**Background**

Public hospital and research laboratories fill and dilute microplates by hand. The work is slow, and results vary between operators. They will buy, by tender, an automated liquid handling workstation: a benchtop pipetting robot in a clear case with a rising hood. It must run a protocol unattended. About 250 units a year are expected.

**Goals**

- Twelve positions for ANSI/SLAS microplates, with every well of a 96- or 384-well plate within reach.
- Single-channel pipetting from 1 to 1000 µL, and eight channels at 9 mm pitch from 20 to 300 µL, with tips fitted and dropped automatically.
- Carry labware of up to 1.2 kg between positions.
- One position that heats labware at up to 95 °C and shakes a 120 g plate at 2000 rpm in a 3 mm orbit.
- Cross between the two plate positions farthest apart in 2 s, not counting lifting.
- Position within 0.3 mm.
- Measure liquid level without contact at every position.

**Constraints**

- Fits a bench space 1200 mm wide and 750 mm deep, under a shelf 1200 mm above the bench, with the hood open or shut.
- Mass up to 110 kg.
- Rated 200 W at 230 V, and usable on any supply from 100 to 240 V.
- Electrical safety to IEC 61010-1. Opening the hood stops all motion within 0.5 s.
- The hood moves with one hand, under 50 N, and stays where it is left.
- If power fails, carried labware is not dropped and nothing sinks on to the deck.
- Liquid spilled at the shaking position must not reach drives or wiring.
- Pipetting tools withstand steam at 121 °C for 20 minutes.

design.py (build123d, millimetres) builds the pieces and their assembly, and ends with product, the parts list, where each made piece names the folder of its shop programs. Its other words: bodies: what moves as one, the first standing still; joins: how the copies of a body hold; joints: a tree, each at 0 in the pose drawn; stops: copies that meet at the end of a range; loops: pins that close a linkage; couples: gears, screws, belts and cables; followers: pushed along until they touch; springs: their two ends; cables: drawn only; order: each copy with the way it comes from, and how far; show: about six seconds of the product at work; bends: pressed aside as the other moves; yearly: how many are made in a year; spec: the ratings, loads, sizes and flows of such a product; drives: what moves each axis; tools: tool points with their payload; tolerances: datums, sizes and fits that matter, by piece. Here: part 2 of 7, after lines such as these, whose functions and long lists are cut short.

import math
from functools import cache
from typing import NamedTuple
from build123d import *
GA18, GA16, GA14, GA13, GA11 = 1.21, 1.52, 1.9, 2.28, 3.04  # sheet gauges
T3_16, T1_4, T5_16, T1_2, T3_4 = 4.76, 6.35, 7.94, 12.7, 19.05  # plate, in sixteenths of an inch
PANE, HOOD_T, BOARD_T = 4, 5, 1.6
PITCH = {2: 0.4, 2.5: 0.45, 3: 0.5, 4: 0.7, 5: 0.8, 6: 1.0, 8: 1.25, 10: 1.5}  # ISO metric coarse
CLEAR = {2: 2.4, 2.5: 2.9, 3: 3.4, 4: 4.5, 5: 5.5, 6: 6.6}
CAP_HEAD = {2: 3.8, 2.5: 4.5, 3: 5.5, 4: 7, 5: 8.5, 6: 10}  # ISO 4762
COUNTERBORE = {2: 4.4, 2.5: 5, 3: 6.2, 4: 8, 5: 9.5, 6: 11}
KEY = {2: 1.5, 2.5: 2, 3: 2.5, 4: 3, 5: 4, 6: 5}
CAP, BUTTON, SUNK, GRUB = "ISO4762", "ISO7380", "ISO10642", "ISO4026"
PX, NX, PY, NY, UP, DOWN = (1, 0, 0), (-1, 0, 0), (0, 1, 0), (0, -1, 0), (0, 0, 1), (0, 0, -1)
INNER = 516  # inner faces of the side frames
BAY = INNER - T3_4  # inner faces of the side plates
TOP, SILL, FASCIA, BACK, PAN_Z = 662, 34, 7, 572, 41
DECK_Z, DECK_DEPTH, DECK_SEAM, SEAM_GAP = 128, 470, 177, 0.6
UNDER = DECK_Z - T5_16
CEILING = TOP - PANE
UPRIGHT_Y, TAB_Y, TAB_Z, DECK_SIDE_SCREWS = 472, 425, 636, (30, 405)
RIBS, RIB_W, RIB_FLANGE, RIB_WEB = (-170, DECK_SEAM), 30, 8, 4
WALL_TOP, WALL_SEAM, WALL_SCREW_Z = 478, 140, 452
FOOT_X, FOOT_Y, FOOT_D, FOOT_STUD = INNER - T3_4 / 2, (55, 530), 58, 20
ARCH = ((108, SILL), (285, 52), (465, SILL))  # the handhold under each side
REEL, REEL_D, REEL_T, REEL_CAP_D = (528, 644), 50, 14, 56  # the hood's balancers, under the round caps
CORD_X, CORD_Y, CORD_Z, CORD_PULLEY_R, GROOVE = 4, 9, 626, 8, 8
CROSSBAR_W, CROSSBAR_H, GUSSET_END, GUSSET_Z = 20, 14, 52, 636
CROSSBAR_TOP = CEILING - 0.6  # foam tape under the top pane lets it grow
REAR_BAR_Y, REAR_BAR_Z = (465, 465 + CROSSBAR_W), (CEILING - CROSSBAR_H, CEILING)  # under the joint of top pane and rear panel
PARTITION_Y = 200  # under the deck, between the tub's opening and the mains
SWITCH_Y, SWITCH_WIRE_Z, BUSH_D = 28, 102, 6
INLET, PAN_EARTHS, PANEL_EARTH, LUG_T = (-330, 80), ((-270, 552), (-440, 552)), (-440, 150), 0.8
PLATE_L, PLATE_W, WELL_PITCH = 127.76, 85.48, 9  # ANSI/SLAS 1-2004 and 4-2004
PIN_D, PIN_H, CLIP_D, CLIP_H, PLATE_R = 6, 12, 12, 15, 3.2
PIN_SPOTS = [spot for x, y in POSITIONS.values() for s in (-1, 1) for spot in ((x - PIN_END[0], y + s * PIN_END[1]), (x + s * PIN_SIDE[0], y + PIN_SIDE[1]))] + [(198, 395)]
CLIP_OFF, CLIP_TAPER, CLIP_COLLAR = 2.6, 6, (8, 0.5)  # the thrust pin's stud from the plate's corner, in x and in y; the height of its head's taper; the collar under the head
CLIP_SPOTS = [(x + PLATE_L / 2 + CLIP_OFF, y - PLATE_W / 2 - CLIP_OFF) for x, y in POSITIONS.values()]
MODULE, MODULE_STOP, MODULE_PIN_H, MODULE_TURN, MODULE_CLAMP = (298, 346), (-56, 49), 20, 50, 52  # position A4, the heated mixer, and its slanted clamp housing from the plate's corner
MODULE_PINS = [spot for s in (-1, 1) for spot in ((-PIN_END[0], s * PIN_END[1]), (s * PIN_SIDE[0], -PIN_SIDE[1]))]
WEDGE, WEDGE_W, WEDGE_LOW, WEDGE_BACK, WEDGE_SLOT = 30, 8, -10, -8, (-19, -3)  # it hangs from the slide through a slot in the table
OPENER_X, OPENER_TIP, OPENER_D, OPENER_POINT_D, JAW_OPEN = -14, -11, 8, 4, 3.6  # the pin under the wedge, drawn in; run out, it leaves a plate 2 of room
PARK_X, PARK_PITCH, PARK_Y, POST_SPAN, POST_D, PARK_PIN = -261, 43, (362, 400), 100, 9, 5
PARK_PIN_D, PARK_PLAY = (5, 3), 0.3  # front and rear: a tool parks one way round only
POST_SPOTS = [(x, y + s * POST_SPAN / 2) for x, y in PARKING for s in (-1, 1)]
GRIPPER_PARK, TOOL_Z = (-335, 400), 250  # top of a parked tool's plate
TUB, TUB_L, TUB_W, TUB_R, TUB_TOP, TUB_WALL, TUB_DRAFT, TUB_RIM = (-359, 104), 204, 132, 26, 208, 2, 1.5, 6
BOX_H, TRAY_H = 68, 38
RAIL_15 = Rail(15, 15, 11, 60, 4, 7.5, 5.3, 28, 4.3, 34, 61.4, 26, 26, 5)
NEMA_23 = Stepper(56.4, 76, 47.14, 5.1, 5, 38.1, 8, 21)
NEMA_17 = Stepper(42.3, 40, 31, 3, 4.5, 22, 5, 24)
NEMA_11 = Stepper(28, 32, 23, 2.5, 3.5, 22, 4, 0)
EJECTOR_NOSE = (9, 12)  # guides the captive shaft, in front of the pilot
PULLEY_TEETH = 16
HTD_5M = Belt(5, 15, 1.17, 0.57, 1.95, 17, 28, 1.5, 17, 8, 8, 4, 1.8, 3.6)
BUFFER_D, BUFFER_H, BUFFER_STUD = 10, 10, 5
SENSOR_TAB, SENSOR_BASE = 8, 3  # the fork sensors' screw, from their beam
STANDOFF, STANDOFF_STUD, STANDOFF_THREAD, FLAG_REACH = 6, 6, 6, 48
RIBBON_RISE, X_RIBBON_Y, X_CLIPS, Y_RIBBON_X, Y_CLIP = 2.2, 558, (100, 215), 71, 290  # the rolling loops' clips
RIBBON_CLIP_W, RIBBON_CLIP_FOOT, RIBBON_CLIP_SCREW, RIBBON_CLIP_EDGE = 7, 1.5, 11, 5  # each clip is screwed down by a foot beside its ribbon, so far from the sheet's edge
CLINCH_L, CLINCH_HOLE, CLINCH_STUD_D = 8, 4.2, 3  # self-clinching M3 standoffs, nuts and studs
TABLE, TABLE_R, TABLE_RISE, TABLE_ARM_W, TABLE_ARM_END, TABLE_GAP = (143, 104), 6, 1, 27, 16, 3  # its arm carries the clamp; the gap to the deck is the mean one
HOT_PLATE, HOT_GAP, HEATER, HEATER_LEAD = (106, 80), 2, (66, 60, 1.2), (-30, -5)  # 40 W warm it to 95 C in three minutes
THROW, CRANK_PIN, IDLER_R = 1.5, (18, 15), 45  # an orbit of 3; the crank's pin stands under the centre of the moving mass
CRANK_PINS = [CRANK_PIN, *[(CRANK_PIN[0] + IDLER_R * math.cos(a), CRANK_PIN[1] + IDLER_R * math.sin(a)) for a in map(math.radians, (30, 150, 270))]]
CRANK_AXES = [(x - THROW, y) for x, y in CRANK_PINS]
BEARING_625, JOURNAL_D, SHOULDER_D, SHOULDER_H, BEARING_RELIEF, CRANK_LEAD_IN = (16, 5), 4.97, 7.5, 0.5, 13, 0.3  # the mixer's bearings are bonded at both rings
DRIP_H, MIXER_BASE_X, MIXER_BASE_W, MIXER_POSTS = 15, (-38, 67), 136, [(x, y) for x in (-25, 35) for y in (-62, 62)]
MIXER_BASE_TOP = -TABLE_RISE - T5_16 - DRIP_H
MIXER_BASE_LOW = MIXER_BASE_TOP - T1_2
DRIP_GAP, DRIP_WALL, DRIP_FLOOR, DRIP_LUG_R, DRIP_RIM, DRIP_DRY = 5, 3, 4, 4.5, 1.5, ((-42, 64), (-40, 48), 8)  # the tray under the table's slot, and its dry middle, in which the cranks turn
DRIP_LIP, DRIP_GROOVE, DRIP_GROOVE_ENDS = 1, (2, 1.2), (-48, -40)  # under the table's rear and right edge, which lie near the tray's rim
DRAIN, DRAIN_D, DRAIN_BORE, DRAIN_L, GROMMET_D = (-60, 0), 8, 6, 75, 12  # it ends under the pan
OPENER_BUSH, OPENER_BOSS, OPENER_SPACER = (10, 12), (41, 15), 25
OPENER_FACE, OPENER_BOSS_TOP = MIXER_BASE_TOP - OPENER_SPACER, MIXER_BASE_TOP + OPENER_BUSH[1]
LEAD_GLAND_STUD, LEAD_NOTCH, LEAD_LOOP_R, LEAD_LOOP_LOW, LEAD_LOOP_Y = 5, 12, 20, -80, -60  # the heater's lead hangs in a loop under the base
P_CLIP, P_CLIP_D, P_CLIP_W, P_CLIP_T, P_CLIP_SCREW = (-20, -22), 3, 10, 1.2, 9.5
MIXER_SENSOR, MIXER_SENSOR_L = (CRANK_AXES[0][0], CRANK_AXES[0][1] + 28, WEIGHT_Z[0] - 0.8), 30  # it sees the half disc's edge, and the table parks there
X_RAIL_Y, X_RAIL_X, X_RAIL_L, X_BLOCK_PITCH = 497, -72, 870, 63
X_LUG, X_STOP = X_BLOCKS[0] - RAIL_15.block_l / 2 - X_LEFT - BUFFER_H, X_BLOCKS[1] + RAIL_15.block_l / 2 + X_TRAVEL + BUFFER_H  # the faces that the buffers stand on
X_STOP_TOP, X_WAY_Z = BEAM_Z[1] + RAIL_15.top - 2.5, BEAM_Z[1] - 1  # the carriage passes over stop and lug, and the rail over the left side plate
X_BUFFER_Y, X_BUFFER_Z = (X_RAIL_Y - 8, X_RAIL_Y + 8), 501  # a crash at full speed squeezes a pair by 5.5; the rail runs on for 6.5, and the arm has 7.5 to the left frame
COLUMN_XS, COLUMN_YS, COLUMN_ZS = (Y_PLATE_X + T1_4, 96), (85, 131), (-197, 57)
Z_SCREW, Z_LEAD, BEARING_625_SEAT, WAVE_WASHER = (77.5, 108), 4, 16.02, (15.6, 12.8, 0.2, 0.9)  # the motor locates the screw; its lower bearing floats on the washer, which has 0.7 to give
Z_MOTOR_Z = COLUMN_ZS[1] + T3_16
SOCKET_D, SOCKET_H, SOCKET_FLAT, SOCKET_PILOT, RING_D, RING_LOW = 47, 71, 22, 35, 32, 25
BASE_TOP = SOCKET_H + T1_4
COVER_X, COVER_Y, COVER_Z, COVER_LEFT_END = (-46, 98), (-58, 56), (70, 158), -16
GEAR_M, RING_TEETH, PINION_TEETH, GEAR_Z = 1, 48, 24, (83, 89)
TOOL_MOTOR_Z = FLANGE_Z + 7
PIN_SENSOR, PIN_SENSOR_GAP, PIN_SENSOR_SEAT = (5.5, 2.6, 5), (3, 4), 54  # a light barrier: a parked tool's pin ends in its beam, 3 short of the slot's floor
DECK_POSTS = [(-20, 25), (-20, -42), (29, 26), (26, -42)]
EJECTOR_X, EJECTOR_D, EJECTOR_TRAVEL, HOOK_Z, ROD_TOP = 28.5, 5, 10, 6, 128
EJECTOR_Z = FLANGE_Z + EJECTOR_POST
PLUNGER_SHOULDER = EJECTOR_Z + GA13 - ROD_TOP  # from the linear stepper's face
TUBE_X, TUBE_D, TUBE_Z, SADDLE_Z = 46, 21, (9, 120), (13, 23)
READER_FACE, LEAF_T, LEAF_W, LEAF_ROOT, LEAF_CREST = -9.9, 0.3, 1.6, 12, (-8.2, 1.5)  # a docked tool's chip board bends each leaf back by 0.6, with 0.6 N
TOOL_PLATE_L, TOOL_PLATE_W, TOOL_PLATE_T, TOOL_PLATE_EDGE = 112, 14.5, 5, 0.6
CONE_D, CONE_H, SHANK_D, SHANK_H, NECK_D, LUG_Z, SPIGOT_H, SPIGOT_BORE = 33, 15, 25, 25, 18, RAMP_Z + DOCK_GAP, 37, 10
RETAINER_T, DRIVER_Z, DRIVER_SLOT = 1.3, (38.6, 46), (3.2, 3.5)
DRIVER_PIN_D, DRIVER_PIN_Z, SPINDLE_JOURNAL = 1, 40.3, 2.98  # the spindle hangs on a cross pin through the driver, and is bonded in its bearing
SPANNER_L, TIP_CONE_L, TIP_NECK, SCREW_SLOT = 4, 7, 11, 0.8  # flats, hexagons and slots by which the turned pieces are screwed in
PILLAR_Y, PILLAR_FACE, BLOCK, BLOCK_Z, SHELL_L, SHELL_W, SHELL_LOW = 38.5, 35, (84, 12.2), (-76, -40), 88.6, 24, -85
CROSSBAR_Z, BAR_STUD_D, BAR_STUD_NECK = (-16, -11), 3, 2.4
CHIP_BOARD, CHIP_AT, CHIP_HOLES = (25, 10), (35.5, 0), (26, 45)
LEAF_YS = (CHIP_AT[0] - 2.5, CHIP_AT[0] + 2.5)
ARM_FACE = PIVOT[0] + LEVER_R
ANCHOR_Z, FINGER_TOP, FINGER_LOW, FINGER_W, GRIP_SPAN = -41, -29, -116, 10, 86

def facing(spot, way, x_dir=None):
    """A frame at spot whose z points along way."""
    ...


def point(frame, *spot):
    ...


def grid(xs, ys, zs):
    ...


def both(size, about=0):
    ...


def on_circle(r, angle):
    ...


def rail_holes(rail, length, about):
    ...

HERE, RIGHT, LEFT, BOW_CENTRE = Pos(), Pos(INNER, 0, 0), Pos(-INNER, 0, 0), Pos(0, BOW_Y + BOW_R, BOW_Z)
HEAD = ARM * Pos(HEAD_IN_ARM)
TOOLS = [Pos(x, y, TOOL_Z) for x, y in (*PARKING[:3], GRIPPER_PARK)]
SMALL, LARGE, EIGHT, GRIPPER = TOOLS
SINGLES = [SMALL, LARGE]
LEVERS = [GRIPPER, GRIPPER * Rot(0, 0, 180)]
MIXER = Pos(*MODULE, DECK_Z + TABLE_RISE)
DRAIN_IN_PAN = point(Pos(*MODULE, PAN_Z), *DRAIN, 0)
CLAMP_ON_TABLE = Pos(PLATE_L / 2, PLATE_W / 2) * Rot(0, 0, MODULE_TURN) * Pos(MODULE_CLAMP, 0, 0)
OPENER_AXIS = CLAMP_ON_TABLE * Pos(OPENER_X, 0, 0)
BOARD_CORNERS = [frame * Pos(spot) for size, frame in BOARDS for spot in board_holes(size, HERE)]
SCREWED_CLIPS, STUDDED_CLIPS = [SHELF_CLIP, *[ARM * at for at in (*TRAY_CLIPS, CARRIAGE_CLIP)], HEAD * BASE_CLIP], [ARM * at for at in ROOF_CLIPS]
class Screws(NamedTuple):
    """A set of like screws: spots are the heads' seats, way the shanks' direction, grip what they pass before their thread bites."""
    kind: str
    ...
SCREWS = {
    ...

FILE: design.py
    "Flange screw": Screws(CAP, 3, 12, 7, DOWN, [(s * 6.5, s * 20.5, TOOL_MOTOR_Z) for s in (-1, 1)], [HEAD]),
    "Ejector drive screw": Screws(CAP, 2.5, 5, GA13, UP, grid(both(NEMA_11.square, EJECTOR_X), both(NEMA_11.square), [EJECTOR_Z]), [HEAD]),
    "Ejector plate screw": Screws(CAP, 3, 8, GA13, DOWN, [(x, y, EJECTOR_Z + GA13) for x, y in DECK_POSTS[2:]], [HEAD]),
    "Hook screw": Screws(SUNK, 3, 8, GA11, UP, [(EJECTOR_X, 0, HOOK_Z)], [HEAD]),
    "Saddle screw": Screws(CAP, 3, 16, 10.5, NX, grid([SOCKET_FLAT + 10.5], both(12.4), [sum(SADDLE_Z) / 2]), [HEAD]),
    "Sensor clamp screw": Screws(CAP, 3, 12, 7, NX, grid([TUBE_X + 6.5], both(28), [sum(SADDLE_Z) / 2]), [HEAD]),
    "Reader bracket screw": Screws(BUTTON, 3, 6, GA16, NY, grid(both(8), [SOCKET_FLAT + GA16], [17]), [HEAD]),
    "Reader screw": Screws(CAP, 2.5, 5, GA16, PX, [(-15 - GA16, 36, 15)], [HEAD]),
    "Head bracket screw": Screws(BUTTON, 3, 6, GA16, DOWN, grid([80], both(60), [BASE_TOP + GA16]), [HEAD]),
    "Head cover screw": Screws(BUTTON, 3, 6, GA16, PY, grid((-36, 86), [COVER_Y[0]], [SOCKET_H + T1_4 / 2]), [HEAD]),
    "Head side screw": Screws(BUTTON, 3, 6, GA16, NX, grid([COVER_X[1]], (-42, 42), [SOCKET_H + T1_4 / 2]), [HEAD]),
    "Spigot screw": Screws(CAP, 2.5, 6, 2.3, UP, grid(both(24), [0], [-2.3]), TOOLS),
    "Retainer screw": Screws(CAP, 2, 5, RETAINER_T, DOWN, grid(both(13.8), [0], [SPIGOT_H + RETAINER_T]), TOOLS),
    "Chip screw": Screws(CAP, 2, 5, BOARD_T, PX, grid([-TOOL_PLATE_W / 2 - BOARD_T], CHIP_HOLES, [-TOOL_PLATE_T / 2]), TOOLS),
    "Sleeve screw": Screws(CAP, 2, 6, GA16, DOWN, grid([0], both(20), [-TOOL_PLATE_T]), SINGLES),
    "Shell screw": Screws(CAP, 2, 6, GA16, DOWN, grid(both(19.4), both(40), [-TOOL_PLATE_T]), [EIGHT]),
    "Cylinder block screw": Screws(CAP, 3, 40, BLOCK_Z[1] - BLOCK_Z[0], UP, grid([0], both(2 * PILLAR_Y), [BLOCK_Z[0]]), [EIGHT]),
    "Piston bar screw": Screws(GRUB, 2, 3, 0, NX, [(BAR_STUD_NECK / 2 + 3, 0, sum(CROSSBAR_Z) / 2)], [EIGHT]),
    "Pillar screw": Screws(SUNK, 4, 12, TOOL_PLATE_T, DOWN, grid([0], both(2 * PILLAR_Y), [0]), [EIGHT]),
    "Gripper screw": Screws(SUNK, 4, 12, TOOL_PLATE_T, DOWN, grid([0], both(2 * PILLAR_Y), [0]), [GRIPPER]),
    "Finger screw": Screws(SUNK, 3, 8, T3_16, NY, grid([0], [ARM_FACE], both(15, ANCHOR_Z)), LEVERS),
    "Ribbon clip screw": Screws(BUTTON, 3, 6, RIBBON_CLIP_FOOT, DOWN, [(RIBBON_CLIP_SCREW, 0, RIBBON_CLIP_FOOT)], SCREWED_CLIPS),
    "Board screw": Screws(BUTTON, 3, 5, BOARD_T, DOWN, [(0, 0, BOARD_T)], BOARD_CORNERS),
}


# ---------------------------------------------------------------- features, used inside BuildPart
CUT = Mode.SUBTRACT
STANDING = (Align.CENTER, Align.CENTER, Align.MIN)


def block(xs, ys, zs, mode=Mode.ADD):
    with Locations((sum(xs) / 2, sum(ys) / 2, sum(zs) / 2)):
        Box(abs(xs[1] - xs[0]), abs(ys[1] - ys[0]), abs(zs[1] - zs[0]), mode=mode)


def rods(d, spots, way, length, start=0, mode=Mode.ADD):
    """Cylinders along way, from start to length beyond each spot."""
    with Locations([facing(Vector(spot) + Vector(way) * start, way) for spot in spots]):
        Cylinder(d / 2, length - start, align=STANDING, mode=mode)


def holes(d, spots, way, length, start=0):
    rods(d, spots, way, length, start, CUT)


def pointed(d, spot, way, length):
    """A blind hole with its drill's point."""
    holes(d, [spot], way, length)
    with Locations(facing(Vector(spot) + Vector(way) * length, way)):
        Cone(d / 2, 0, 0.3 * d, align=STANDING, mode=CUT)


def taps(d, spots, way, engaged, start=0):
    """Blind threads: tapped 1.6 pitches past the screw's tip, and drilled 1.8 further."""
    holes(d, spots, way, engaged + 1.6 * PITCH[d], start)
    holes(d - PITCH[d], spots, way, engaged + 3.4 * PITCH[d], start)


def screws_of(name, frame):
    return SCREWS[name].seen_from(frame) if frame else SCREWS[name]


def tapped(*names, through=0, frame=None):
    """The threads of these screws: blind, or through a wall so thick."""
    for s in (screws_of(name, frame) for name in names):
        if through:
            holes(s.d, s.spots, s.way, s.grip + through + 0.2, s.grip - 0.2)
        else:
            taps(s.d, s.spots, s.way, s.length, s.grip)


def passed(*names, counterbore=0, frame=None):
    """Clearance holes for these screws, with their countersinks or counterbores."""
    for s in (screws_of(name, frame) for name in names):
        holes(CLEAR[s.d], s.spots, s.way, s.grip + 0.3, -0.3)
        if counterbore:
            holes(COUNTERBORE[s.d], s.spots, s.way, 0, -counterbore)
        if s.kind == SUNK:
            with Locations([facing(Vector(spot) - Vector(s.way) * 0.1, s.way) for spot in s.spots]):
                Cone(1.12 * s.d + 0.1, s.d / 2, 0.62 * s.d + 0.1, align=STANDING, mode=CUT)


def clip_holes(d, *clips):
    """In the sheet under these ribbon clips, for their clinch nuts or studs."""
    for clip in clips:
        holes(d, [point(clip, RIBBON_CLIP_SCREW, 0, 0)], -Plane(clip).z_dir, GA16)


def outline(*corners):
    """A polygon; a third number rounds that corner."""
    with BuildSketch() as sketch:
        Polygon(*[c[:2] for c in corners], align=None)
        for c in corners:
            if len(c) > 2:
                fillet(sketch.vertices().sort_by_distance((c[0], c[1], 0))[0], c[2])
    return sketch.sketch


def curved(*steps):
    """A closed outline of lines and arcs: a step is a point, or an arc's middle and end."""
    with BuildSketch() as sketch:
        with BuildLine():
            here = steps[0]
            for step in (*steps[1:], steps[0]):
                if isinstance(step[0], tuple):
                    ThreePointArc(here, *step)
                    here = step[1]
                elif step != here:
                    Line(here, step)
                    here = step
        make_face()
    return sketch.sketch


def rounded(us, vs, r):
    with BuildSketch() as sketch:
        with Locations((sum(us) / 2, sum(vs) / 2)):
            RectangleRounded(abs(us[1] - us[0]), abs(vs[1] - vs[0]), r)
    return sketch.sketch


def slots(length, width, spots, turn=0):
    with BuildSketch() as sketch:
        with Locations(*spots):
            SlotOverall(length, width, rotation=turn)
    return sketch.sketch


def prism(sketch, axis, span, mode=Mode.ADD):
    """Extrudes a sketch along X (drawn in y, z), Y (in x, z) or Z (in x, y)."""
    plane, way = {"X": (Plane.YZ.offset(span[0]), PX), "Y": (Plane.XZ.offset(-span[0]), PY), "Z": (Plane.XY.offset(span[0]), UP)}[axis]
    extrude(plane * sketch, amount=span[1] - span[0], dir=way, mode=mode)


def folded(path, t, axis, span):
    """Sheet of thickness t to the left of a path, its bends at an inside radius of t."""
    runs = [(Vector(b) - Vector(a)).normalized() for a, b in zip(path, path[1:])]
    lefts = [Vector(-run.Y, run.X) for run in runs]
    near, far = [path[0]], [tuple(Vector(path[0]) + lefts[0] * t)[:2]]
    for corner, before, after in zip(path[1:], lefts, lefts[1:]):
        turns_left = before.cross(after).Z > 0
        near.append((*corner, 2 * t if turns_left else t))
        far.append((*tuple(Vector(corner) + (before + after) * t / (1 + before.dot(after)))[:2], t if turns_left else 2 * t))
    prism(outline(*near, path[-1], tuple(Vector(path[-1]) + lefts[-1] * t)[:2], *far[::-1]), axis, span)


def turned(*profile, mode=Mode.ADD):
    """Revolves a profile of (diameter, z) about the z axis."""
    revolve(Plane.XZ * outline(*[(d / 2, z, *r) for d, z, *r in profile]), Axis.Z, mode=mode)


def ring_of(outer, inner, zs):
    turned((inner, zs[0]), (outer, zs[0]), (outer, zs[1]), (inner, zs[1]))


def hexagon(flats, zs, mode=Mode.ADD):
    with BuildSketch() as sketch:
        RegularPolygon(flats / 2, 6, major_radius=False)
    prism(sketch.sketch, "Z", zs, mode)


def spanner_flats(flats, zs):
    for s in (-1, 1):
        block((s * flats / 2, s * flats), both(2 * flats), zs, CUT)


def driver_slot(z):
    block(both(10), both(SCREW_SLOT), both(2 * SCREW_SLOT, z), CUT)


def gear(teeth, turn):
    """Involute spur teeth of 20 degrees with 0.1 of backlash; turn is the angle of one tooth's middle."""
    pitch_r = GEAR_M * teeth / 2
    base, root, tip = pitch_r * math.cos(math.radians(20)), pitch_r - 1.25 * GEAR_M, pitch_r + GEAR_M
    involute = lambda r: math.tan(a := math.acos(min(base / r, 1))) - a
    half = lambda r: (math.pi * GEAR_M / 2 - 0.1) / (2 * pitch_r) + involute(pitch_r) - involute(r)
    polar = lambda r, a: (r * math.cos(a), r * math.sin(a))
    flank, steps = max(base, root + 0.2), []
    for k in range(teeth):
        a = math.radians(turn) + 2 * math.pi * k / teeth
        steps += [polar(root, a - half(root) - 0.1 / root), polar(flank, a - half(flank)), (polar(pitch_r, a - half(pitch_r)), polar(tip, a - half(tip))), polar(tip, a + half(tip)),
                  (polar(pitch_r, a + half(pitch_r)), polar(flank, a + half(flank))), polar(root, a + half(root) + 0.1 / root)]
    return curved(*steps)


def mirrored(right):
    with BuildPart() as left:
        add(right)
        mirror(about=Plane.YZ, mode=Mode.REPLACE)
    return left.part


# ---------------------------------------------------------------- standard parts
@cache
def make_screw(kind, d, length):
    with BuildPart() as screw:
        tip = ((0, -length), (0.77 * d, -length), (d, 0.12 * d - length))
        if kind == CAP:
            turned(*tip, (d, 0), (CAP_HEAD[d], 0), (CAP_HEAD[d], 0.9 * d), (0.9 * CAP_HEAD[d], d), (0, d))
            hexagon(KEY[d], (0.45 * d, d), CUT)
        elif kind == BUTTON:
            turned(*tip, (d, 0), (1.9 * d, 0), (1.9 * d, 0.08 * d), (1.6 * d, 0.3 * d), (0.85 * d, 0.55 * d), (0, 0.55 * d))
            hexagon(0.65 * d, (0.2 * d, d), CUT)
        elif kind == SUNK:
            turned(*tip, (d, -0.62 * d), (2.24 * d, 0), (0, 0))
            hexagon(0.65 * d, (-0.44 * d, 0), CUT)
        else:
            turned(*tip, (d, 0), (0, 0))
            hexagon(d / 2, (-0.39 * d, 0), CUT)
    return screw.part


def screw_set(name):
    return [at * make_screw(*SCREWS[name][:3]) for at in SCREWS[name].places()]


@cache
def make_lock_nut(d):
    flats, steel, height = {3: (5.5, 2.4, 4), 4: (7, 3.2, 5), 5: (8, 4.7, 6.2)}[d]  # ISO 10511
    with BuildPart() as nut:
        turned((d, 0), (flats, 0), (1.17 * flats, 0.07 * flats), (1.17 * flats, steel - 0.07 * flats), (flats, steel), (0.94 * flats, steel), (0.8 * flats, height), (d, height))
        hexagon(flats, (0, height), Mode.INTERSECT)
    return nut.part


def rail_section(rail, play):
    w, n, h = rail.w / 2 + play, rail.waist / 2 + play, rail.h
    side = [(w, -play), (w, 0.45 * h + play), (n, 0.58 * h), (n, 0.68 * h), (w, 0.8 * h - play), (w, h + play)]
    return outline(*side, *[(-y, z) for y, z in side[::-1]])


@cache
def make_rail(rail, length):
    with BuildPart() as bar:
        prism(rail_section(rail, 0), "X", both(length))
        with Locations([(x, 0, rail.h) for x in rail_holes(rail, length, 0)]):
            CounterBoreHole((rail.screw + 0.5) / 2, rail.head / 2, rail.sink)
    return bar.part


@cache
def make_rail_block(rail):
    with BuildPart() as carriage:
        block(both(0.7 * rail.block_l), both(rail.block_w), (rail.gap, rail.top))
        block(both(rail.block_l), both(rail.block_w - 1), (rail.gap, rail.top - 0.6))  # end caps with their wipers
        prism(rail_section(rail, 0.05), "X", both(rail.block_l), CUT)
        holes(rail.screw, grid(both(rail.along), both(rail.across), [rail.top]), DOWN, rail.deep)
    return carriage.part


@cache
def make_stepper(motor):
    """Face on z = 0, shaft along +z, the leads' socket on -y."""
    corners = grid(both(motor.square), both(motor.square), [0])
    with BuildPart() as case:
        block(both(motor.side), both(motor.side), (-motor.length, 0))
        chamfer(case.edges().filter_by(Axis.Z), motor.side / 11)
        rods(motor.pilot, [(0, 0, 0)], UP, 2)
        if motor is NEMA_11:
            rods(EJECTOR_NOSE[0], [(0, 0, 0)], UP, EJECTOR_NOSE[1])
        holes(motor.shaft + 0.1, [(0, 0, 0)], UP, 12, 4 - motor.length)
        holes(motor.shaft + 4.1, [(0, 0, 0)], DOWN, motor.length - (0.5 * motor.length - 7 if motor is NEMA_11 else 8), 1 if motor is NEMA_11 else 8)  # the rotor's room
        holes(motor.hole, corners, DOWN, motor.deep)
        if motor is NEMA_23:
            for x, y, _ in corners:
                block((x * 0.8, x * 1.3), (y * 0.8, y * 1.3), (-motor.length, -motor.deep), CUT)
        block(both(9), (-motor.side / 2 - 3, -motor.side / 2), (1 - motor.length, 7 - motor.length))
    return case.part


@cache
def make_stepper_rotor(motor):
    with BuildPart() as rotor:
        rods(motor.shaft + 4, [(0, 0, 0)], DOWN, motor.length - 8.05, 8.05)
        rods(motor.shaft, [(0, 0, 0)], UP, motor.shaft_l, 4.5 - motor.length)
        block(both(motor.shaft), (motor.shaft / 2 - 0.5, motor.shaft), (5, motor.shaft_l), CUT)
    return rotor.part


def make_z_screw():
    """The Z motor's rotor, whose shaft is the lead screw. Its bearing slips on to the journal with retaining compound, and the wave washer keeps it against the shoulder: nothing is pressed through the motor."""
    end = Z_MOTOR_Z - COLUMN_ZS[0]
    with BuildPart() as screw:
        turned((0, -43.5), (8, -43.5), (8, -39.95), (12, -39.95), (12, -8.05), (8, -8.05), (8, end), (JOURNAL_D, end), (JOURNAL_D, end + 4.6), (4.2, end + 5), (0, end + 5))
    return screw.part


def make_z_nut():
    with BuildPart() as nut:
        turned((8, -11.5), (10.2, -11.5), (10.2, 0), (22, 0), (22, 3.5), (8, 3.5))
        with PolarLocations(8, 4):
            Hole(1.5)
    return nut.part


def make_ejector_plunger():
    """The captive shaft of the linear stepper, drawn in; an M3 stud at its end."""
    end = PLUNGER_SHOULDER
    with BuildPart() as plunger:
        turned((0, -23), (8, -23), (8, -1 - EJECTOR_TRAVEL), (4, -1 - EJECTOR_TRAVEL), (4, end), (3, end), (3, end + 5), (0, end + 5))
    return plunger.part


def make_lock_motor():
    with BuildPart() as motor:
        turned((0, -41), (8, -41), (8, -40), (19, -40), (19, -17), (20, -17), (20, 0), (7, 0), (7, 1.5), (4.1, 1.5), (4.1, -4), (8.1, -4), (8.1, -8), (0, -8))
        holes(2.5, grid(both(15), [0], [0]), DOWN, 4)
    return motor.part


def make_lock_shaft():
    with BuildPart() as shaft:
        turned((0, -7.95), (8, -7.95), (8, -4.05), (4, -4.05), (4, 18.5), (0, 18.5))
        block(both(4), (1.5, 3), (5, 18.5), CUT)
    return shaft.part


def toothed_wheel(belt, low):
    """Flanges and teeth of a timing pulley from the height low."""
    outside, width = 2 * (belt.r - belt.land) - 0.04, belt.face + 2 * belt.flange_t
    rods(outside, [(0, 0, low)], UP, width)
    with BuildSketch() as grooves:
        with PolarLocations(outside / 2, PULLEY_TEETH):
            SlotOverall(2.2 * belt.tooth, 0.63 * belt.pitch)
    prism(grooves.sketch, "Z", (low, low + width), CUT)
    rods(belt.flange, [(0, 0, low), (0, 0, low + width - belt.flange_t)], UP, belt.flange_t)


@cache
def make_pulley(belt):
    with BuildPart() as pulley:
        toothed_wheel(belt, belt.hub_l)
        rods(belt.hub, [(0, 0, 0)], UP, belt.hub_l)
        Hole(belt.bore / 2)
        holes(belt.grub, [(0, 0, belt.hub_l - 3)], PY, belt.hub / 2)
    return pulley.part


@cache
def make_idler(belt):
    with BuildPart() as idler:
        toothed_wheel(belt, -belt.face / 2 - belt.flange_t)
        Hole(belt.grub / 2 + 2.05)
    return idler.part


@cache
def make_idler_hub(belt, foot=0):
    """The inner rings of the idler's bearings with their spacers; foot lengthens the lower one."""
    bore, neck, end = belt.grub + 1.1 if belt is HTD_5M else 4.1, belt.grub + 4, belt.idler_l / 2
    with BuildPart() as hub:
        turned((bore, -end - foot), (neck + 2, -end - foot), (neck + 2, 1.2 - end), (neck, 1.2 - end), (neck, end - 1.2), (neck + 2, end - 1.2), (neck + 2, end), (bore, end))
    return hub.part


def make_belt(belt, centres):
    """Pulleys at the origin and at x = centres; the teeth that lie in the pulleys are left out."""
    land = belt.r - belt.land
    with BuildSketch() as band:
        with Locations((centres / 2, 0)):
            SlotCenterToCenter(centres, 2 * (belt.r + belt.back))
            SlotCenterToCenter(centres, 2 * land, mode=CUT)
    xs = [k * belt.pitch for k in range(2, int(centres / belt.pitch) - 1)]
    run = [(x + u * belt.pitch, land - depth) for x in xs for u, depth in ((-0.34, 0), (-0.18, belt.tooth), (0.18, belt.tooth), (0.34, 0))]
    run = [(run[0][0], belt.r), *run, (run[-1][0], belt.r)]
    with BuildPart() as loop:
        prism(band.sketch, "Z", both(belt.width))
        for s in (1, -1):
            prism(outline(*[(x, s * y) for x, y in run]), "Z", both(belt.width))
    return loop.part


@cache
def make_buffer():
    with BuildPart() as buffer:
        turned((0, -BUFFER_STUD), (4, -BUFFER_STUD), (4, 0), (BUFFER_D, 0), (BUFFER_D, BUFFER_H, 1), (0, BUFFER_H))
    return buffer.part


@cache
def make_fork_sensor():
    """The flag comes in from -x."""
    with BuildPart() as fork:
        block(both(7), both(13), (0, 13))
        block((0, SENSOR_TAB + 3.5), both(7), (0, SENSOR_BASE))
        block(both(7), both(5), (4, 13), CUT)
        holes(3.2, [(SENSOR_TAB, 0, 0)], UP, SENSOR_BASE)
    return fork.part


def make_pin_sensor():
    """Its back lies on z = 0, and the pin comes up into its slot."""
    (long, wide, high), (gap, deep) = PIN_SENSOR, PIN_SENSOR_GAP
    with BuildPart() as fork:
        block(both(long), both(wide), (-high, 0))
        block(both(gap), both(wide), (-high, deep - high), CUT)
    return fork.part


def make_mixer_sensor():
    with BuildPart() as sensor:  # M5 x 0.5
        turned((0, -MIXER_SENSOR_L), (5, -MIXER_SENSOR_L), (5, -0.3), (4.4, 0), (0, 0))
    return sensor.part


def make_sensor_nut():
    with BuildPart() as nut:  # ISO 4035
        turned((5, 0), (8, 0), (9.3, 0.4), (9.3, 2.1), (8, 2.5), (5, 2.5))
        hexagon(8, (0, 2.5), Mode.INTERSECT)
    return nut.part


def make_module_heater():
    """Stuck under the plate, whose underside is z = 0."""
    with BuildPart() as heater:
        prism(rounded(both(HEATER[0]), both(HEATER[1]), 2), "Z", (-HEATER[2], 0))
    return heater.part


def make_wave_washer():
    outer, inner, t, high = WAVE_WASHER
    rims = [Edge.make_spline([(*on_circle(d / 2, a), (high - t) / 2 * (1 + math.cos(math.radians(3 * a)))) for a in range(0, 360, 10)], periodic=True) for d in (inner, outer)]
    with BuildPart() as washer:
        extrude(Face.make_surface_from_curves(*rims), amount=t, dir=UP)
    return washer.part


@cache
def make_driver_pin():
    with BuildPart() as pin:  # ISO 8752
        turned((0.6, 0), (0.8, 0), (DRIVER_PIN_D, -0.25), (DRIVER_PIN_D, -7.75), (0.8, -8), (0.6, -8))
        block(both(0.12), (-1, 0), (-8, 0), CUT)
    return pin.part


@cache
def make_standoff(length, stud=STANDOFF_STUD):
    with BuildPart() as standoff:
        turned((0, 0), (5.61, 0), (6.49, 0.44), (6.49, length - 0.44), (5.61, length), (0, length))
        with BuildSketch():
            RegularPolygon(5.5 / 2, 6, major_radius=False, rotation=30)
        extrude(amount=length, mode=Mode.INTERSECT)
        holes(3, [(0, 0, length)], DOWN, min(length - 1.5, STANDOFF_THREAD))
        turned((0, 0), (2.35, 0), (2.35, -0.75), (3, -0.75), (3, 0.3 - stud), (2.4, -stud), (0, -stud))
    return standoff.part


@cache
def make_ring(outer, inner, height, edge=0):
    """A ball bearing's inner ring, its outer ring with the balls' room, or a round standoff."""
    with BuildPart() as ring:
        ring_of(outer, inner, (0, height))
        if edge:
            chamfer(ring.edges().filter_by(GeomType.CIRCLE).group_by(SortBy.RADIUS)[-1], edge)
    return ring.part


@cache
def make_clinch_nut():
    with BuildPart() as nut:
        turned((3, -0.9), (CLINCH_HOLE, -0.9), (CLINCH_HOLE, 0), (6.3, 0), (6.3, 1.5), (3, 1.5))
    return nut.part


@cache
def make_clinch_stud():
    """Its head lies flush in the sheet's far face, z = 0."""
    with BuildPart() as pin:
        turned((0, 0), (CLINCH_STUD_D, 0), (CLINCH_STUD_D, CLINCH_L - 0.36), (2.3, CLINCH_L), (0, CLINCH_L))
    return pin.part


@cache
def make_disc(d, height):
    """A magnet, a dowel pin or a round sensor."""
    with BuildPart() as disc:
        Cylinder(d / 2, height, align=STANDING)
    return disc.part


@cache
def make_dowel(d, length):
    with BuildPart() as pin:  # ISO 2338, m6
        Cylinder(d / 2, length, align=STANDING)
        chamfer(pin.edges().filter_by(GeomType.CIRCLE), d / 10)
    return pin.part


@cache
def make_o_ring(bore, cord):
    with BuildPart() as ring:
        Torus((bore + cord) / 2, cord / 2)
    return ring.part


@cache
def make_e_clip():
    with BuildPart() as clip:  # DIN 6799, 3.2
        ring_of(7, 3.2, (0, 0.6))
        block((0, 4), both(2.7), (0, 0.6), CUT)
    return clip.part


@cache
def make_foot():
    with BuildPart() as foot:
        turned((0, 0), (FOOT_D, 0), (FOOT_D, 5, 2), (20, 19), (10, 19), (10, SILL + FOOT_STUD), (0, SILL + FOOT_STUD))
        hexagon(14, (19, 26))
    return foot.part


@cache
def make_thrust_pin():
    """The stud and its collar; the spring that stands on them, inside the head, is left out."""
    d, high = CLIP_COLLAR
    with BuildPart() as pin:
        turned((0, -7), (6, -7), (6, 0), (d, 0), (d, high), (0, high))
    return pin.part


@cache
def make_thrust_pin_head():
    """Round and tapered all round, and sprung to its middle: however the stud tightens, it pushes a plate's corner against the four locator pins."""
    with BuildPart() as head:
        turned((0, CLIP_COLLAR[1]), (CLIP_D, CLIP_COLLAR[1]), (CLIP_D, CLIP_H - CLIP_TAPER), (CLIP_D - CLIP_TAPER, CLIP_H), (0, CLIP_H))
        driver_slot(CLIP_H)
    return head.part


@cache
def make_balancer_case():
    with BuildPart() as case:
        turned((4.2, 0), (REEL_D, 0), (REEL_D, REEL_T), (8, REEL_T), (8, REEL_T - 5), (4.2, REEL_T - 5))
        turned((12, 1.5), (REEL_D - 3, 1.5), (REEL_D - 3, REEL_T - 1.5), (12, REEL_T - 1.5), mode=CUT)
        holes(3, [(0, CORD_Z - REEL[1], CORD_X)], NX, REEL_D)
        holes(3, [(0, CORD_Z - REEL[1], CORD_X)], PX, REEL_D)
    return case.part

@cache
def make_balancer_drum():
    with BuildPart() as drum:
        ring_of(2 * (REEL[1] - CORD_Z) - 1.2, 12.1, (1.6, REEL_T - 1.6))
    return drum.part


@cache
def make_cord_pulley():
    with BuildPart() as pulley:
        turned((3.1, 0), (6, 0), (6, 1), (18, 1), (18, 2.5), (14.8, 3.5), (14.8, 4.5), (18, 5.3), (18, 5.5), (3.1, 5.5))
    return pulley.part


def make_reed_switch():
    with BuildPart() as switch:
        prism(slots(26, 6, [(0, 0)], 90), "X", (0, 6))
    return switch.part


def make_inlet():
    with BuildPart() as inlet:  # IEC 60320 C14 with fuse and switch; its flange on z = 0
        prism(rounded(both(51.5), both(31), 2), "Z", (0, 3))
        prism(rounded(both(47.3), both(27.3), 2), "Z", (-24, 0))
        block(both(20), both(28.9), (-GA14 - 2, -GA14))  # the snap tabs
        prism(outline((-22, -12), (-10, -12), (-5, -7), (-5, 7), (-10, 12), (-22, 12)), "Z", (-14, 3), CUT)
        for x, y in ((-16, -7), (-16, 7), (-12, 0)):
            block(both(4, x), both(2, y), (-14, -1))
        block((-3, 4), both(22), (3, 3.6))
        block((8, 21), both(19), (3, 6.5))
    return inlet.part


def make_power_supply():
    with BuildPart() as supply:
        block(both(215), both(115), (0, 30))
        block((90.5, 107.5), both(115), (8, 30), CUT)
        block((93, 105), both(88), (8, 20))  # nine screw terminals
        prism(slots(90, 3, [(x, 0) for x in range(-90, 80, 12)], 90), "Z", (29, 30), CUT)
        holes(4, grid(both(150), both(50), [0]), UP, 4)
    return supply.part


def make_computer():
    with BuildPart() as computer:
        block(both(180), both(130), (0, 48))
        for x in range(-80, 20, 10):
            block(both(5, x), both(130), (40, 48), CUT)  # cooling fins
        for y in (-30, -10):
            block(both(14, 60), both(6, y), (38, 48), CUT)  # USB
        block(both(16, 60), both(14, 20), (34, 48), CUT)  # Ethernet
        holes(4, grid(both(100), both(100), [0]), UP, 6)
    return computer.part


@cache
def make_lead_bush():
    with BuildPart() as bush:
        turned((3.6, 2), (8, 2), (8, 0), (BUSH_D, 0), (BUSH_D, -5.5), (BUSH_D - 0.8, -6), (3.6, -6))
    return bush.part


def make_lead_gland():
    """Its cap nut squeezes a rubber ring on to the lead."""
    with BuildPart() as gland:
        turned((0, -LEAD_GLAND_STUD), (6, -LEAD_GLAND_STUD), (6, 0), (7, 0), (7, 10, 1.5), (0, 10))
        for zs in ((0, 3), (4, 8)):
            hexagon(8, zs)
        Hole(P_CLIP_D / 2)
    return gland.part


def make_lead_clip():
    """Its legs lie shut on z = 0, and the lead runs along y."""
    axis = [(0, -P_CLIP_W / 2, P_CLIP_D / 2 + P_CLIP_T)]
    with BuildPart() as clip:
        block((0, P_CLIP_SCREW + P_CLIP_W / 2), both(P_CLIP_W), (0, 2 * P_CLIP_T))
        fillet(clip.edges().filter_by(Axis.Z).group_by(Axis.X)[-1], 0.4 * P_CLIP_W)
        rods(P_CLIP_D + 2 * P_CLIP_T, axis, PY, P_CLIP_W)
        holes(P_CLIP_D, axis, PY, P_CLIP_W)
        holes(4.4, [(P_CLIP_SCREW, 0, 0)], UP, 2 * P_CLIP_T)
    return clip.part


def make_drain_grommet():
    """The pan's floor lies in its groove, under z = 0."""
    lip, t = GROMMET_D + 4, 2
    with BuildPart() as grommet:
        turned((DRAIN_D, t, 0.4), (lip, t, 0.8), (lip, 0, 0.8), (GROMMET_D, 0), (GROMMET_D, -t), (lip, -t, 0.8), (lip, -2 * t, 0.8), (DRAIN_D, -2 * t, 0.4))
    return grommet.part


@cache
def make_earth_lug():
    with BuildPart() as lug:
        ring_of(8, 4.3, (0, LUG_T))
        block((-14, -3.6), both(3.6), (0, LUG_T))
        block((-14, -7), both(3.6), (0, 3.2))
    return lug.part


@cache
def make_ribbon_clip():
    """The ribbon runs along y, and the foot lies toward +x."""
    with BuildPart() as clip:
        block(both(14), both(RIBBON_CLIP_W), (0, RIBBON_RISE + 1.7))
        prism(slots(RIBBON_CLIP_SCREW + RIBBON_CLIP_W, RIBBON_CLIP_W, [(RIBBON_CLIP_SCREW / 2, 0)]), "Z", (0, RIBBON_CLIP_FOOT))
        block(both(11), both(RIBBON_CLIP_W), both(1.4, RIBBON_RISE), CUT)
        holes(3.2, [(RIBBON_CLIP_SCREW, 0, 0)], UP, RIBBON_CLIP_FOOT)
    return clip.part


def make_pane_tape():
    with BuildPart() as tape:
        block(both(2 * INNER), (1, CROSSBAR_W), (CROSSBAR_TOP, CEILING))
    return tape.part


def make_level_sensor():
    with BuildPart() as tube:
        turned((0, 3), (13, 3), (13, 0), (TUBE_D - 1, 0), (TUBE_D, 0.5), (TUBE_D, TUBE_Z[1] - TUBE_Z[0]), (0, TUBE_Z[1] - TUBE_Z[0]))
    return tube.part


def make_chip_reader():
    with BuildPart() as reader:
        block((-15, READER_FACE), both(12, 36), (0.5, 19))
        block((READER_FACE - 1.3, READER_FACE), both(12, 36), (0.5, LEAF_ROOT), CUT)  # the leaves give way here
        block((READER_FACE, READER_FACE + 0.7), both(12, 36), (LEAF_ROOT + 1.5, 19))
        for y in LEAF_YS:
            block((READER_FACE, READER_FACE + LEAF_T), both(LEAF_W, y), (LEAF_ROOT, 19), CUT)  # their roots are pressed in here
        holes(2.5, [(-15, 36, 15)], PX, 4.2)
    return reader.part


@cache
def make_reader_leaf():
    """One of the reader's two leaves, as it stands free; it wipes a gold pad of the tool's chip board."""
    face = READER_FACE + LEAF_T
    with BuildPart() as leaf:
        folded([(READER_FACE, -0.4), LEAF_CREST, (face, LEAF_ROOT + 0.3), (face, 18)], LEAF_T, "Y", both(LEAF_W))
    return leaf.part


@cache
def make_tip_box():
    with BuildPart() as box:  # ANSI/SLAS foot, with its lid on
        prism(rounded(both(PLATE_L), both(PLATE_W), PLATE_R), "Z", (0, 3))
        extrude(Pos(0, 0, 3) * rounded(both(124), both(82), 4), 50, taper=0.5)
        prism(rounded(both(126), both(84), 5), "Z", (53, BOX_H))
        fillet(box.edges().group_by(Axis.Z)[-1], 3)
        prism(rounded(both(120), both(78), 3), "Z", (1.5, BOX_H - 3), CUT)
    return box.part


def make_tray():
    with BuildPart() as tray:
        prism(rounded(both(PLATE_L), both(PLATE_W), PLATE_R), "Z", (0, TRAY_H))
        prism(rounded(both(PLATE_L - 3), both(PLATE_W - 3), 2), "Z", (1.5, TRAY_H), CUT)
    return tray.part


# ---------------------------------------------------------------- base and deck
def make_base_pan():
    side = UNDER - 1
    with BuildPart() as pan:
        folded([(FASCIA, UNDER), (FASCIA, PAN_Z), (BACK, PAN_Z), (BACK, UNDER)], GA14, "X", both(2 * BAY - 4 * GA14))
        for ys in ((FASCIA, FASCIA + GA14), (BACK - GA14, BACK)):
            block(both(2 * BAY - 0.6), ys, (PAN_Z + 2 * GA14 + 1, UNDER))
        folded([(-BAY, side), (-BAY, PAN_Z), (BAY, PAN_Z), (BAY, side)], GA14, "Y", (FASCIA + 2 * GA14, BACK - 2 * GA14))
        for name in ("Pan screw", "Frame screw", "Skirt screw"):
            holes(CLEAR[5], [(0, y, z) for _, y, z in SCREWS[name].spots], PX, INNER, -INNER)
        holes(10, [(0, SWITCH_Y, SWITCH_WIRE_Z)], PX, INNER)
        passed("Rib screw", "Earth screw")
        holes(GROMMET_D, [DRAIN_IN_PAN], UP, GA14)
        prism(rounded(both(47.5, INLET[0]), both(27.5, INLET[1]), 2), "Y", (BACK - GA14, BACK), CUT)
    return pan.part


def make_partition():
    """Welded into the pan; it keeps a hand that reaches through the tub's opening from the mains."""
    floor = PAN_Z + GA14
    with BuildPart() as partition:
        folded([(PARTITION_Y, UNDER - 1), (PARTITION_Y, floor), (PARTITION_Y + 20, floor)], GA16, "X", (5 - BAY, RIBS[0] - RIB_W / 2 - 1))
    return partition.part


@cache
def make_rib():
    """An I-section under the deck; both ribs are drilled alike."""
    low, w, web = PAN_Z + GA14, RIB_W / 2, RIB_WEB / 2
    side = [(w, low), (w, low + RIB_FLANGE), (web, low + RIB_FLANGE, 2), (web, UNDER - RIB_FLANGE, 2), (w, UNDER - RIB_FLANGE), (w, UNDER)]
    with BuildPart() as rib:
        prism(outline(*side, *[(-c[0], *c[1:]) for c in side[::-1]]), "Y", (FASCIA + 5, BACK - 5))
        for name, way in (("Rib screw", UP), ("Deck screw", DOWN), ("Wall foot screw", DOWN), ("Tray foot screw", DOWN)):
            spots = {(x - at, y, low if way == UP else UNDER) for x, y, _ in SCREWS[name].spots for at in RIBS if abs(x - at) < w}
            holes(4, sorted(spots), way, RIB_FLANGE + 0.1)
        holes(16, [(-w, y, 92) for y in (60, 520)], PX, RIB_W)  # cable ways
    return rib.part


def corner_top():
    """The top of an upright, from the rear forward: the rear crossbar lies in its notch, and the side frame's rail is screwed to its tab."""
    front, rear = both(CROSSBAR_W + 0.6, sum(REAR_BAR_Y) / 2)
    return ((BACK, CEILING - 2), (BACK - 2, CEILING), (rear, CEILING), (rear, REAR_BAR_Z[0]), (front, REAR_BAR_Z[0]), (front, CEILING), (TAB_Y, CEILING), (TAB_Y, TAB_Z))


def corner_holes():
    passed("Top rail screw", "Rear column screw", counterbore=9)
    tapped("Top pane screw", "Upper panel screw", "Balancer screw")
    tapped("Rear crossbar screw", frame=RIGHT)


def side_plate(*top):
    """Base rail and upright in one; x from the side frame's inner face."""
    xs = (-T3_4, 0)
    prism(curved((FASCIA, SILL), ARCH[0], ARCH[1:], (BACK, SILL), *top, (UPRIGHT_Y, UNDER), (FASCIA, UNDER)), "X", xs)
    prism(rounded((492, 552), (215, 370), 15), "X", xs, CUT)  # lightening window
    corner_holes()
    passed("Frame screw", "Skirt screw")
    passed("Beam screw", counterbore=9)
    tapped("Pan screw", "Lower panel screw")
    taps(4, [(-T3_4 / 2, y, UNDER) for y in DECK_SIDE_SCREWS], DOWN, 16 - T5_16)
    taps(10, [(-T3_4 / 2, y, SILL) for y in FOOT_Y], UP, FOOT_STUD)
    holes(BUSH_D, [(0, SWITCH_Y, SWITCH_WIRE_Z)], NX, T3_4)


def make_right_side_plate():
    with BuildPart() as plate:
        side_plate(*corner_top(), (UPRIGHT_Y, TAB_Z))
    return plate.part


def make_left_side_plate():
    """Its upright ends under the X rail, so that the arm runs on over it; a lug carries the buffers."""
    (front, rear), face = both(RAIL_15.block_w, X_RAIL_Y), -INNER - X_LUG
    with BuildPart() as plate:
        side_plate((BACK, X_WAY_Z), (rear, X_WAY_Z), (rear, X_STOP_TOP), (front, X_STOP_TOP), (front, X_WAY_Z), (UPRIGHT_Y, X_WAY_Z))
        block((-T3_4, face), (front, rear), (X_WAY_Z, X_STOP_TOP), CUT)
        holes(4, grid([face], X_BUFFER_Y, [X_BUFFER_Z]), PX, -face)
    return mirrored(plate.part)


def make_left_corner_block():
    """Joins side frame, rear column and rear crossbar above the arm's way."""
    with BuildPart() as corner:
        prism(outline(*corner_top(), (BACK, TAB_Z)), "X", (-T3_4, 0))
        corner_holes()
        holes(4, SCREWS["Rear crossbar screw"].seen_from(RIGHT).spots, DOWN, CEILING - TAB_Z)
    return mirrored(corner.part)


def table_outline(gap=0):
    """The mixer's table with its arm, or a line that keeps this gap round it."""
    with BuildSketch() as table:
        RectangleRounded(TABLE[0] + 2 * gap, TABLE[1] + 2 * gap, TABLE_R + gap)
        add(CLAMP_ON_TABLE * rounded((-MODULE_CLAMP - 20, TABLE_ARM_END + gap), both(TABLE_ARM_W + 2 * gap), 2 + gap))
        fillet([v for v in table.vertices() if abs(abs(point(CLAMP_ON_TABLE.inverse(), v.X, v.Y, 0)[1]) - TABLE_ARM_W / 2 - gap) < 0.01 and v.X > 0 and v.X + v.Y < sum(TABLE) / 2 + 2 * gap], 7 - gap)
    return table.sketch


def deck_plate(xs):
    with BuildPart() as deck:
        block(xs, (0, DECK_DEPTH), (UNDER, DECK_Z))
        passed("Deck screw")
        holes(4, [(x, y, DECK_Z) for x, y in PIN_SPOTS], DOWN, T5_16)
        holes(6, [(x, y, DECK_Z) for x, y in CLIP_SPOTS + POST_SPOTS], DOWN, T5_16)
        holes(4, [(at.position.X, at.position.Y, DECK_Z) for at in SCREWS["Holder screw"].places()], DOWN, T5_16)
        tapped("Mixer base screw", frame=MIXER.inverse())
        prism(Pos(MODULE[0] - THROW, MODULE[1]) * table_outline(TABLE_GAP), "Z", (UNDER, DECK_Z), CUT)
        shrink = 2 * (TUB_TOP - DECK_Z) * math.tan(math.radians(TUB_DRAFT)) - 1.5
        prism(rounded(both(TUB_L - shrink, TUB[0]), both(TUB_W - shrink, TUB[1]), TUB_R - shrink / 2), "Z", (UNDER, DECK_Z), CUT)
    return deck.part


def make_left_deck():
    return deck_plate((0.3 - INNER, DECK_SEAM - SEAM_GAP / 2))


def make_right_deck():
    return deck_plate((DECK_SEAM + SEAM_GAP / 2, INNER - 0.3))


def wall_panel(xs):
    face = UPRIGHT_Y - GA14
    with BuildPart() as wall:
        folded([(face, WALL_TOP), (face, UNDER), (494, UNDER)], GA14, "X", xs)
        passed("Wall screw", "Wall foot screw")
    return wall.part


def make_left_wall():
    return wall_panel((0.3 - BAY, WALL_SEAM - SEAM_GAP / 2))


def make_right_wall():
    return wall_panel((WALL_SEAM + SEAM_GAP / 2, BAY - 0.3))


@cache
def locator(height):
    with BuildPart() as pin:
        turned((0, -7), (3.2, -7), (4, -6.6), (4, -1.1), (3.1, -1.1), (3.1, 0), (PIN_D, 0), (PIN_D, height - 3), (PIN_D - 2.4, height), (0, height))
        driver_slot(height)
    return pin.part


def make_locator_pin():
    return locator(PIN_H)


def make_module_pin():
    return locator(MODULE_PIN_H)


@cache
def post_with_pin(d):
    top = TOOL_Z - TOOL_PLATE_T - DECK_Z
    with BuildPart() as post:
        turned((0, -7.5), (4.8, -7.5), (6, -6.9), (6, -2), (4.6, -2), (4.6, 0), (POST_D, 0), (POST_D, top - 0.5), (POST_D - 1, top), (d, top), (d, top + PARK_PIN + 1), (d - 2, top + PARK_PIN + 3), (0, top + PARK_PIN + 3))
        holes(3, [(0, -POST_D, top - 18)], PY, 2 * POST_D)  # for a tommy bar
    return post.part


def make_parking_post():
    return post_with_pin(PARK_PIN_D[0])


def make_rear_parking_post():
    return post_with_pin(PARK_PIN_D[1])


def make_gripper_holder():
    """The gripper's fingers stand on the two ledges."""
    ledge = TOOL_Z + FINGER_LOW - DECK_Z
    with BuildPart() as holder:
        prism(rounded(both(120), both(120), 4), "Z", (0, 18))
        for s in (-1, 1):
            prism(rounded(both(GRIP_SPAN + FINGER_W + 1), (s * 39.8, s * 70), 4), "Z", (ledge, 18), CUT)
        prism(rounded(both(70), both(64), 8), "Z", (4, 18), CUT)
        passed("Holder screw", counterbore=9)
    return holder.part


def make_module_plate():
    """The labware stands on it; insulating washers keep its heat from the table."""
    with BuildPart() as plate:
        prism(rounded(both(HOT_PLATE[0]), both(HOT_PLATE[1]), 3), "Z", (HOT_GAP, HOT_GAP + T3_16))
        passed("Module screw")
    return plate.part


def make_mixer_table():
    """It rides on the pins of four cranks, and so circles without turning."""
    seats = [(x, y, -T5_16) for x, y in CRANK_PINS]
    inset = DRIP_LIP + DRIP_GROOVE[0] / 2
    (left, front), right, rear = DRIP_GROOVE_ENDS, TABLE[0] / 2 - inset, TABLE[1] / 2 - inset
    with BuildSketch() as groove:
        with BuildLine():
            FilletPolyline((left, rear), (right, rear), (right, front), radius=TABLE_R - inset)
            offset(amount=DRIP_GROOVE[0] / 2)
        make_face()
    with BuildPart() as table:
        prism(table_outline(), "Z", (-T5_16, 0))
        prism(groove.sketch, "Z", (-T5_16, DRIP_GROOVE[1] - T5_16), CUT)
        prism(CLAMP_ON_TABLE * rounded(WEDGE_SLOT, both(WEDGE_W + 2), 2), "Z", (-T5_16, 0), CUT)
        holes(BEARING_625_SEAT, seats, UP, BEARING_625[1])
        holes(BEARING_RELIEF, seats, UP, BEARING_625[1] + 0.5)
        holes(4, [(x, y, 0) for x, y in MODULE_PINS], DOWN, T5_16)
        holes(6, [(*HEATER_LEAD, 0)], DOWN, T5_16)  # M6, for the lead's gland
        tapped("Module screw", "Module stop screw", through=T5_16)
        tapped("Housing screw", through=T5_16, frame=CLAMP_ON_TABLE.inverse())
    return table.part


def make_mixer_base():
    """Hangs under the deck with the motor, and holds each idler crank in two bearings."""
    with BuildPart() as base:
        prism(rounded(MIXER_BASE_X, both(MIXER_BASE_W), 4), "Z", (MIXER_BASE_LOW, MIXER_BASE_TOP))
        holes(BEARING_625_SEAT, [(x, y, MIXER_BASE_TOP) for x, y in CRANK_AXES[1:]], DOWN, 2 * BEARING_625[1])
        for d, spots in ((BEARING_RELIEF, CRANK_AXES[1:]), (NEMA_17.pilot + 0.1, CRANK_AXES[:1]), (5, [MIXER_SENSOR[:2]])):
            holes(d, [(x, y, MIXER_BASE_LOW) for x, y in spots], UP, T1_2)
        prism(slots(3 * LEAD_NOTCH, LEAD_NOTCH, [(HEATER_LEAD[0] - THROW - LEAD_NOTCH, HEATER_LEAD[1])]), "Z", (MIXER_BASE_LOW, MIXER_BASE_TOP), CUT)  # the heater's lead circles in it, 3 clear
        passed("Mixer base screw", "Mixer motor screw", counterbore=7)
        tapped("Lead clip screw")
    return base.part


def make_drip_tray():
    """Clamped between deck and base, it catches all that runs through the slot round the table, and carries the jaw's opener."""
    floor, top, (xs, ys, r) = MIXER_BASE_TOP + DRIP_FLOOR, MIXER_BASE_TOP + DRIP_H, DRIP_DRY
    channel, dry = Pos(-THROW, 0) * table_outline(DRIP_GAP), rounded(xs, ys, r)
    with BuildSketch() as wall:
        offset(channel, DRIP_WALL)
        with Locations(*MIXER_POSTS):
            Circle(DRIP_LUG_R)
        fillet([v for v in wall.vertices() for x, y in MIXER_POSTS if math.dist((v.X, v.Y), (x, y)) < DRIP_LUG_R + 0.01 and abs(v.Y) < abs(y) - 0.01], 2)
    with BuildSketch() as rim:
        offset(dry, DRIP_RIM)
    with BuildPart() as tray:
        prism(wall.sketch, "Z", (MIXER_BASE_TOP, top))
        prism(channel, "Z", (floor, top), CUT)
        prism(rim.sketch, "Z", (floor, top))
        prism(dry, "Z", (MIXER_BASE_TOP, top), CUT)
        prism(OPENER_AXIS * slots(*OPENER_BOSS, [(0, 0)]), "Z", (floor, OPENER_BOSS_TOP))
        holes(OPENER_BUSH[0], [point(OPENER_AXIS, 0, 0, OPENER_BOSS_TOP)], DOWN, OPENER_BUSH[1])
        holes(DRAIN_D + 0.1, [(*DRAIN, floor)], DOWN, DRIP_FLOOR)
        passed("Mixer base screw", "Opener screw")
    return tray.part


def make_drain_pipe():
    """Bonded into the drip tray, flush with its floor."""
    with BuildPart() as pipe:
        ring_of(DRAIN_D, DRAIN_BORE, (-DRAIN_L, 0))
    return pipe.part


def make_opener_pin():
    """Screwed on to the opener's plunger; its cone runs up the slide's wedge with 50 N. Drawn in, it stands 1 under the wedge, and the table is free."""
    d, low = OPENER_D - 0.04, OPENER_FACE + PLUNGER_SHOULDER
    cone = (d - OPENER_POINT_D) / 2 / math.tan(math.radians(WEDGE))
    with BuildPart() as pin:
        turned((0, low), (d, low), (d, OPENER_TIP - cone), (OPENER_POINT_D, OPENER_TIP), (0, OPENER_TIP))
        taps(3, [(0, 0, low)], UP, 5)
    return pin.part


def crank_pin(low):
    """From this height: a shoulder for the inner ring of the table's bearing, and the pin."""
    top = BEARING_625[1] - T5_16
    with BuildPart(mode=Mode.PRIVATE) as pin:
        turned((0, low), (SHOULDER_D, low), (SHOULDER_D, -T5_16), (JOURNAL_D, -T5_16), (JOURNAL_D, top - CRANK_LEAD_IN), (JOURNAL_D - 2 * CRANK_LEAD_IN, top), (0, top))
    add(Pos(THROW, 0) * pin.part)
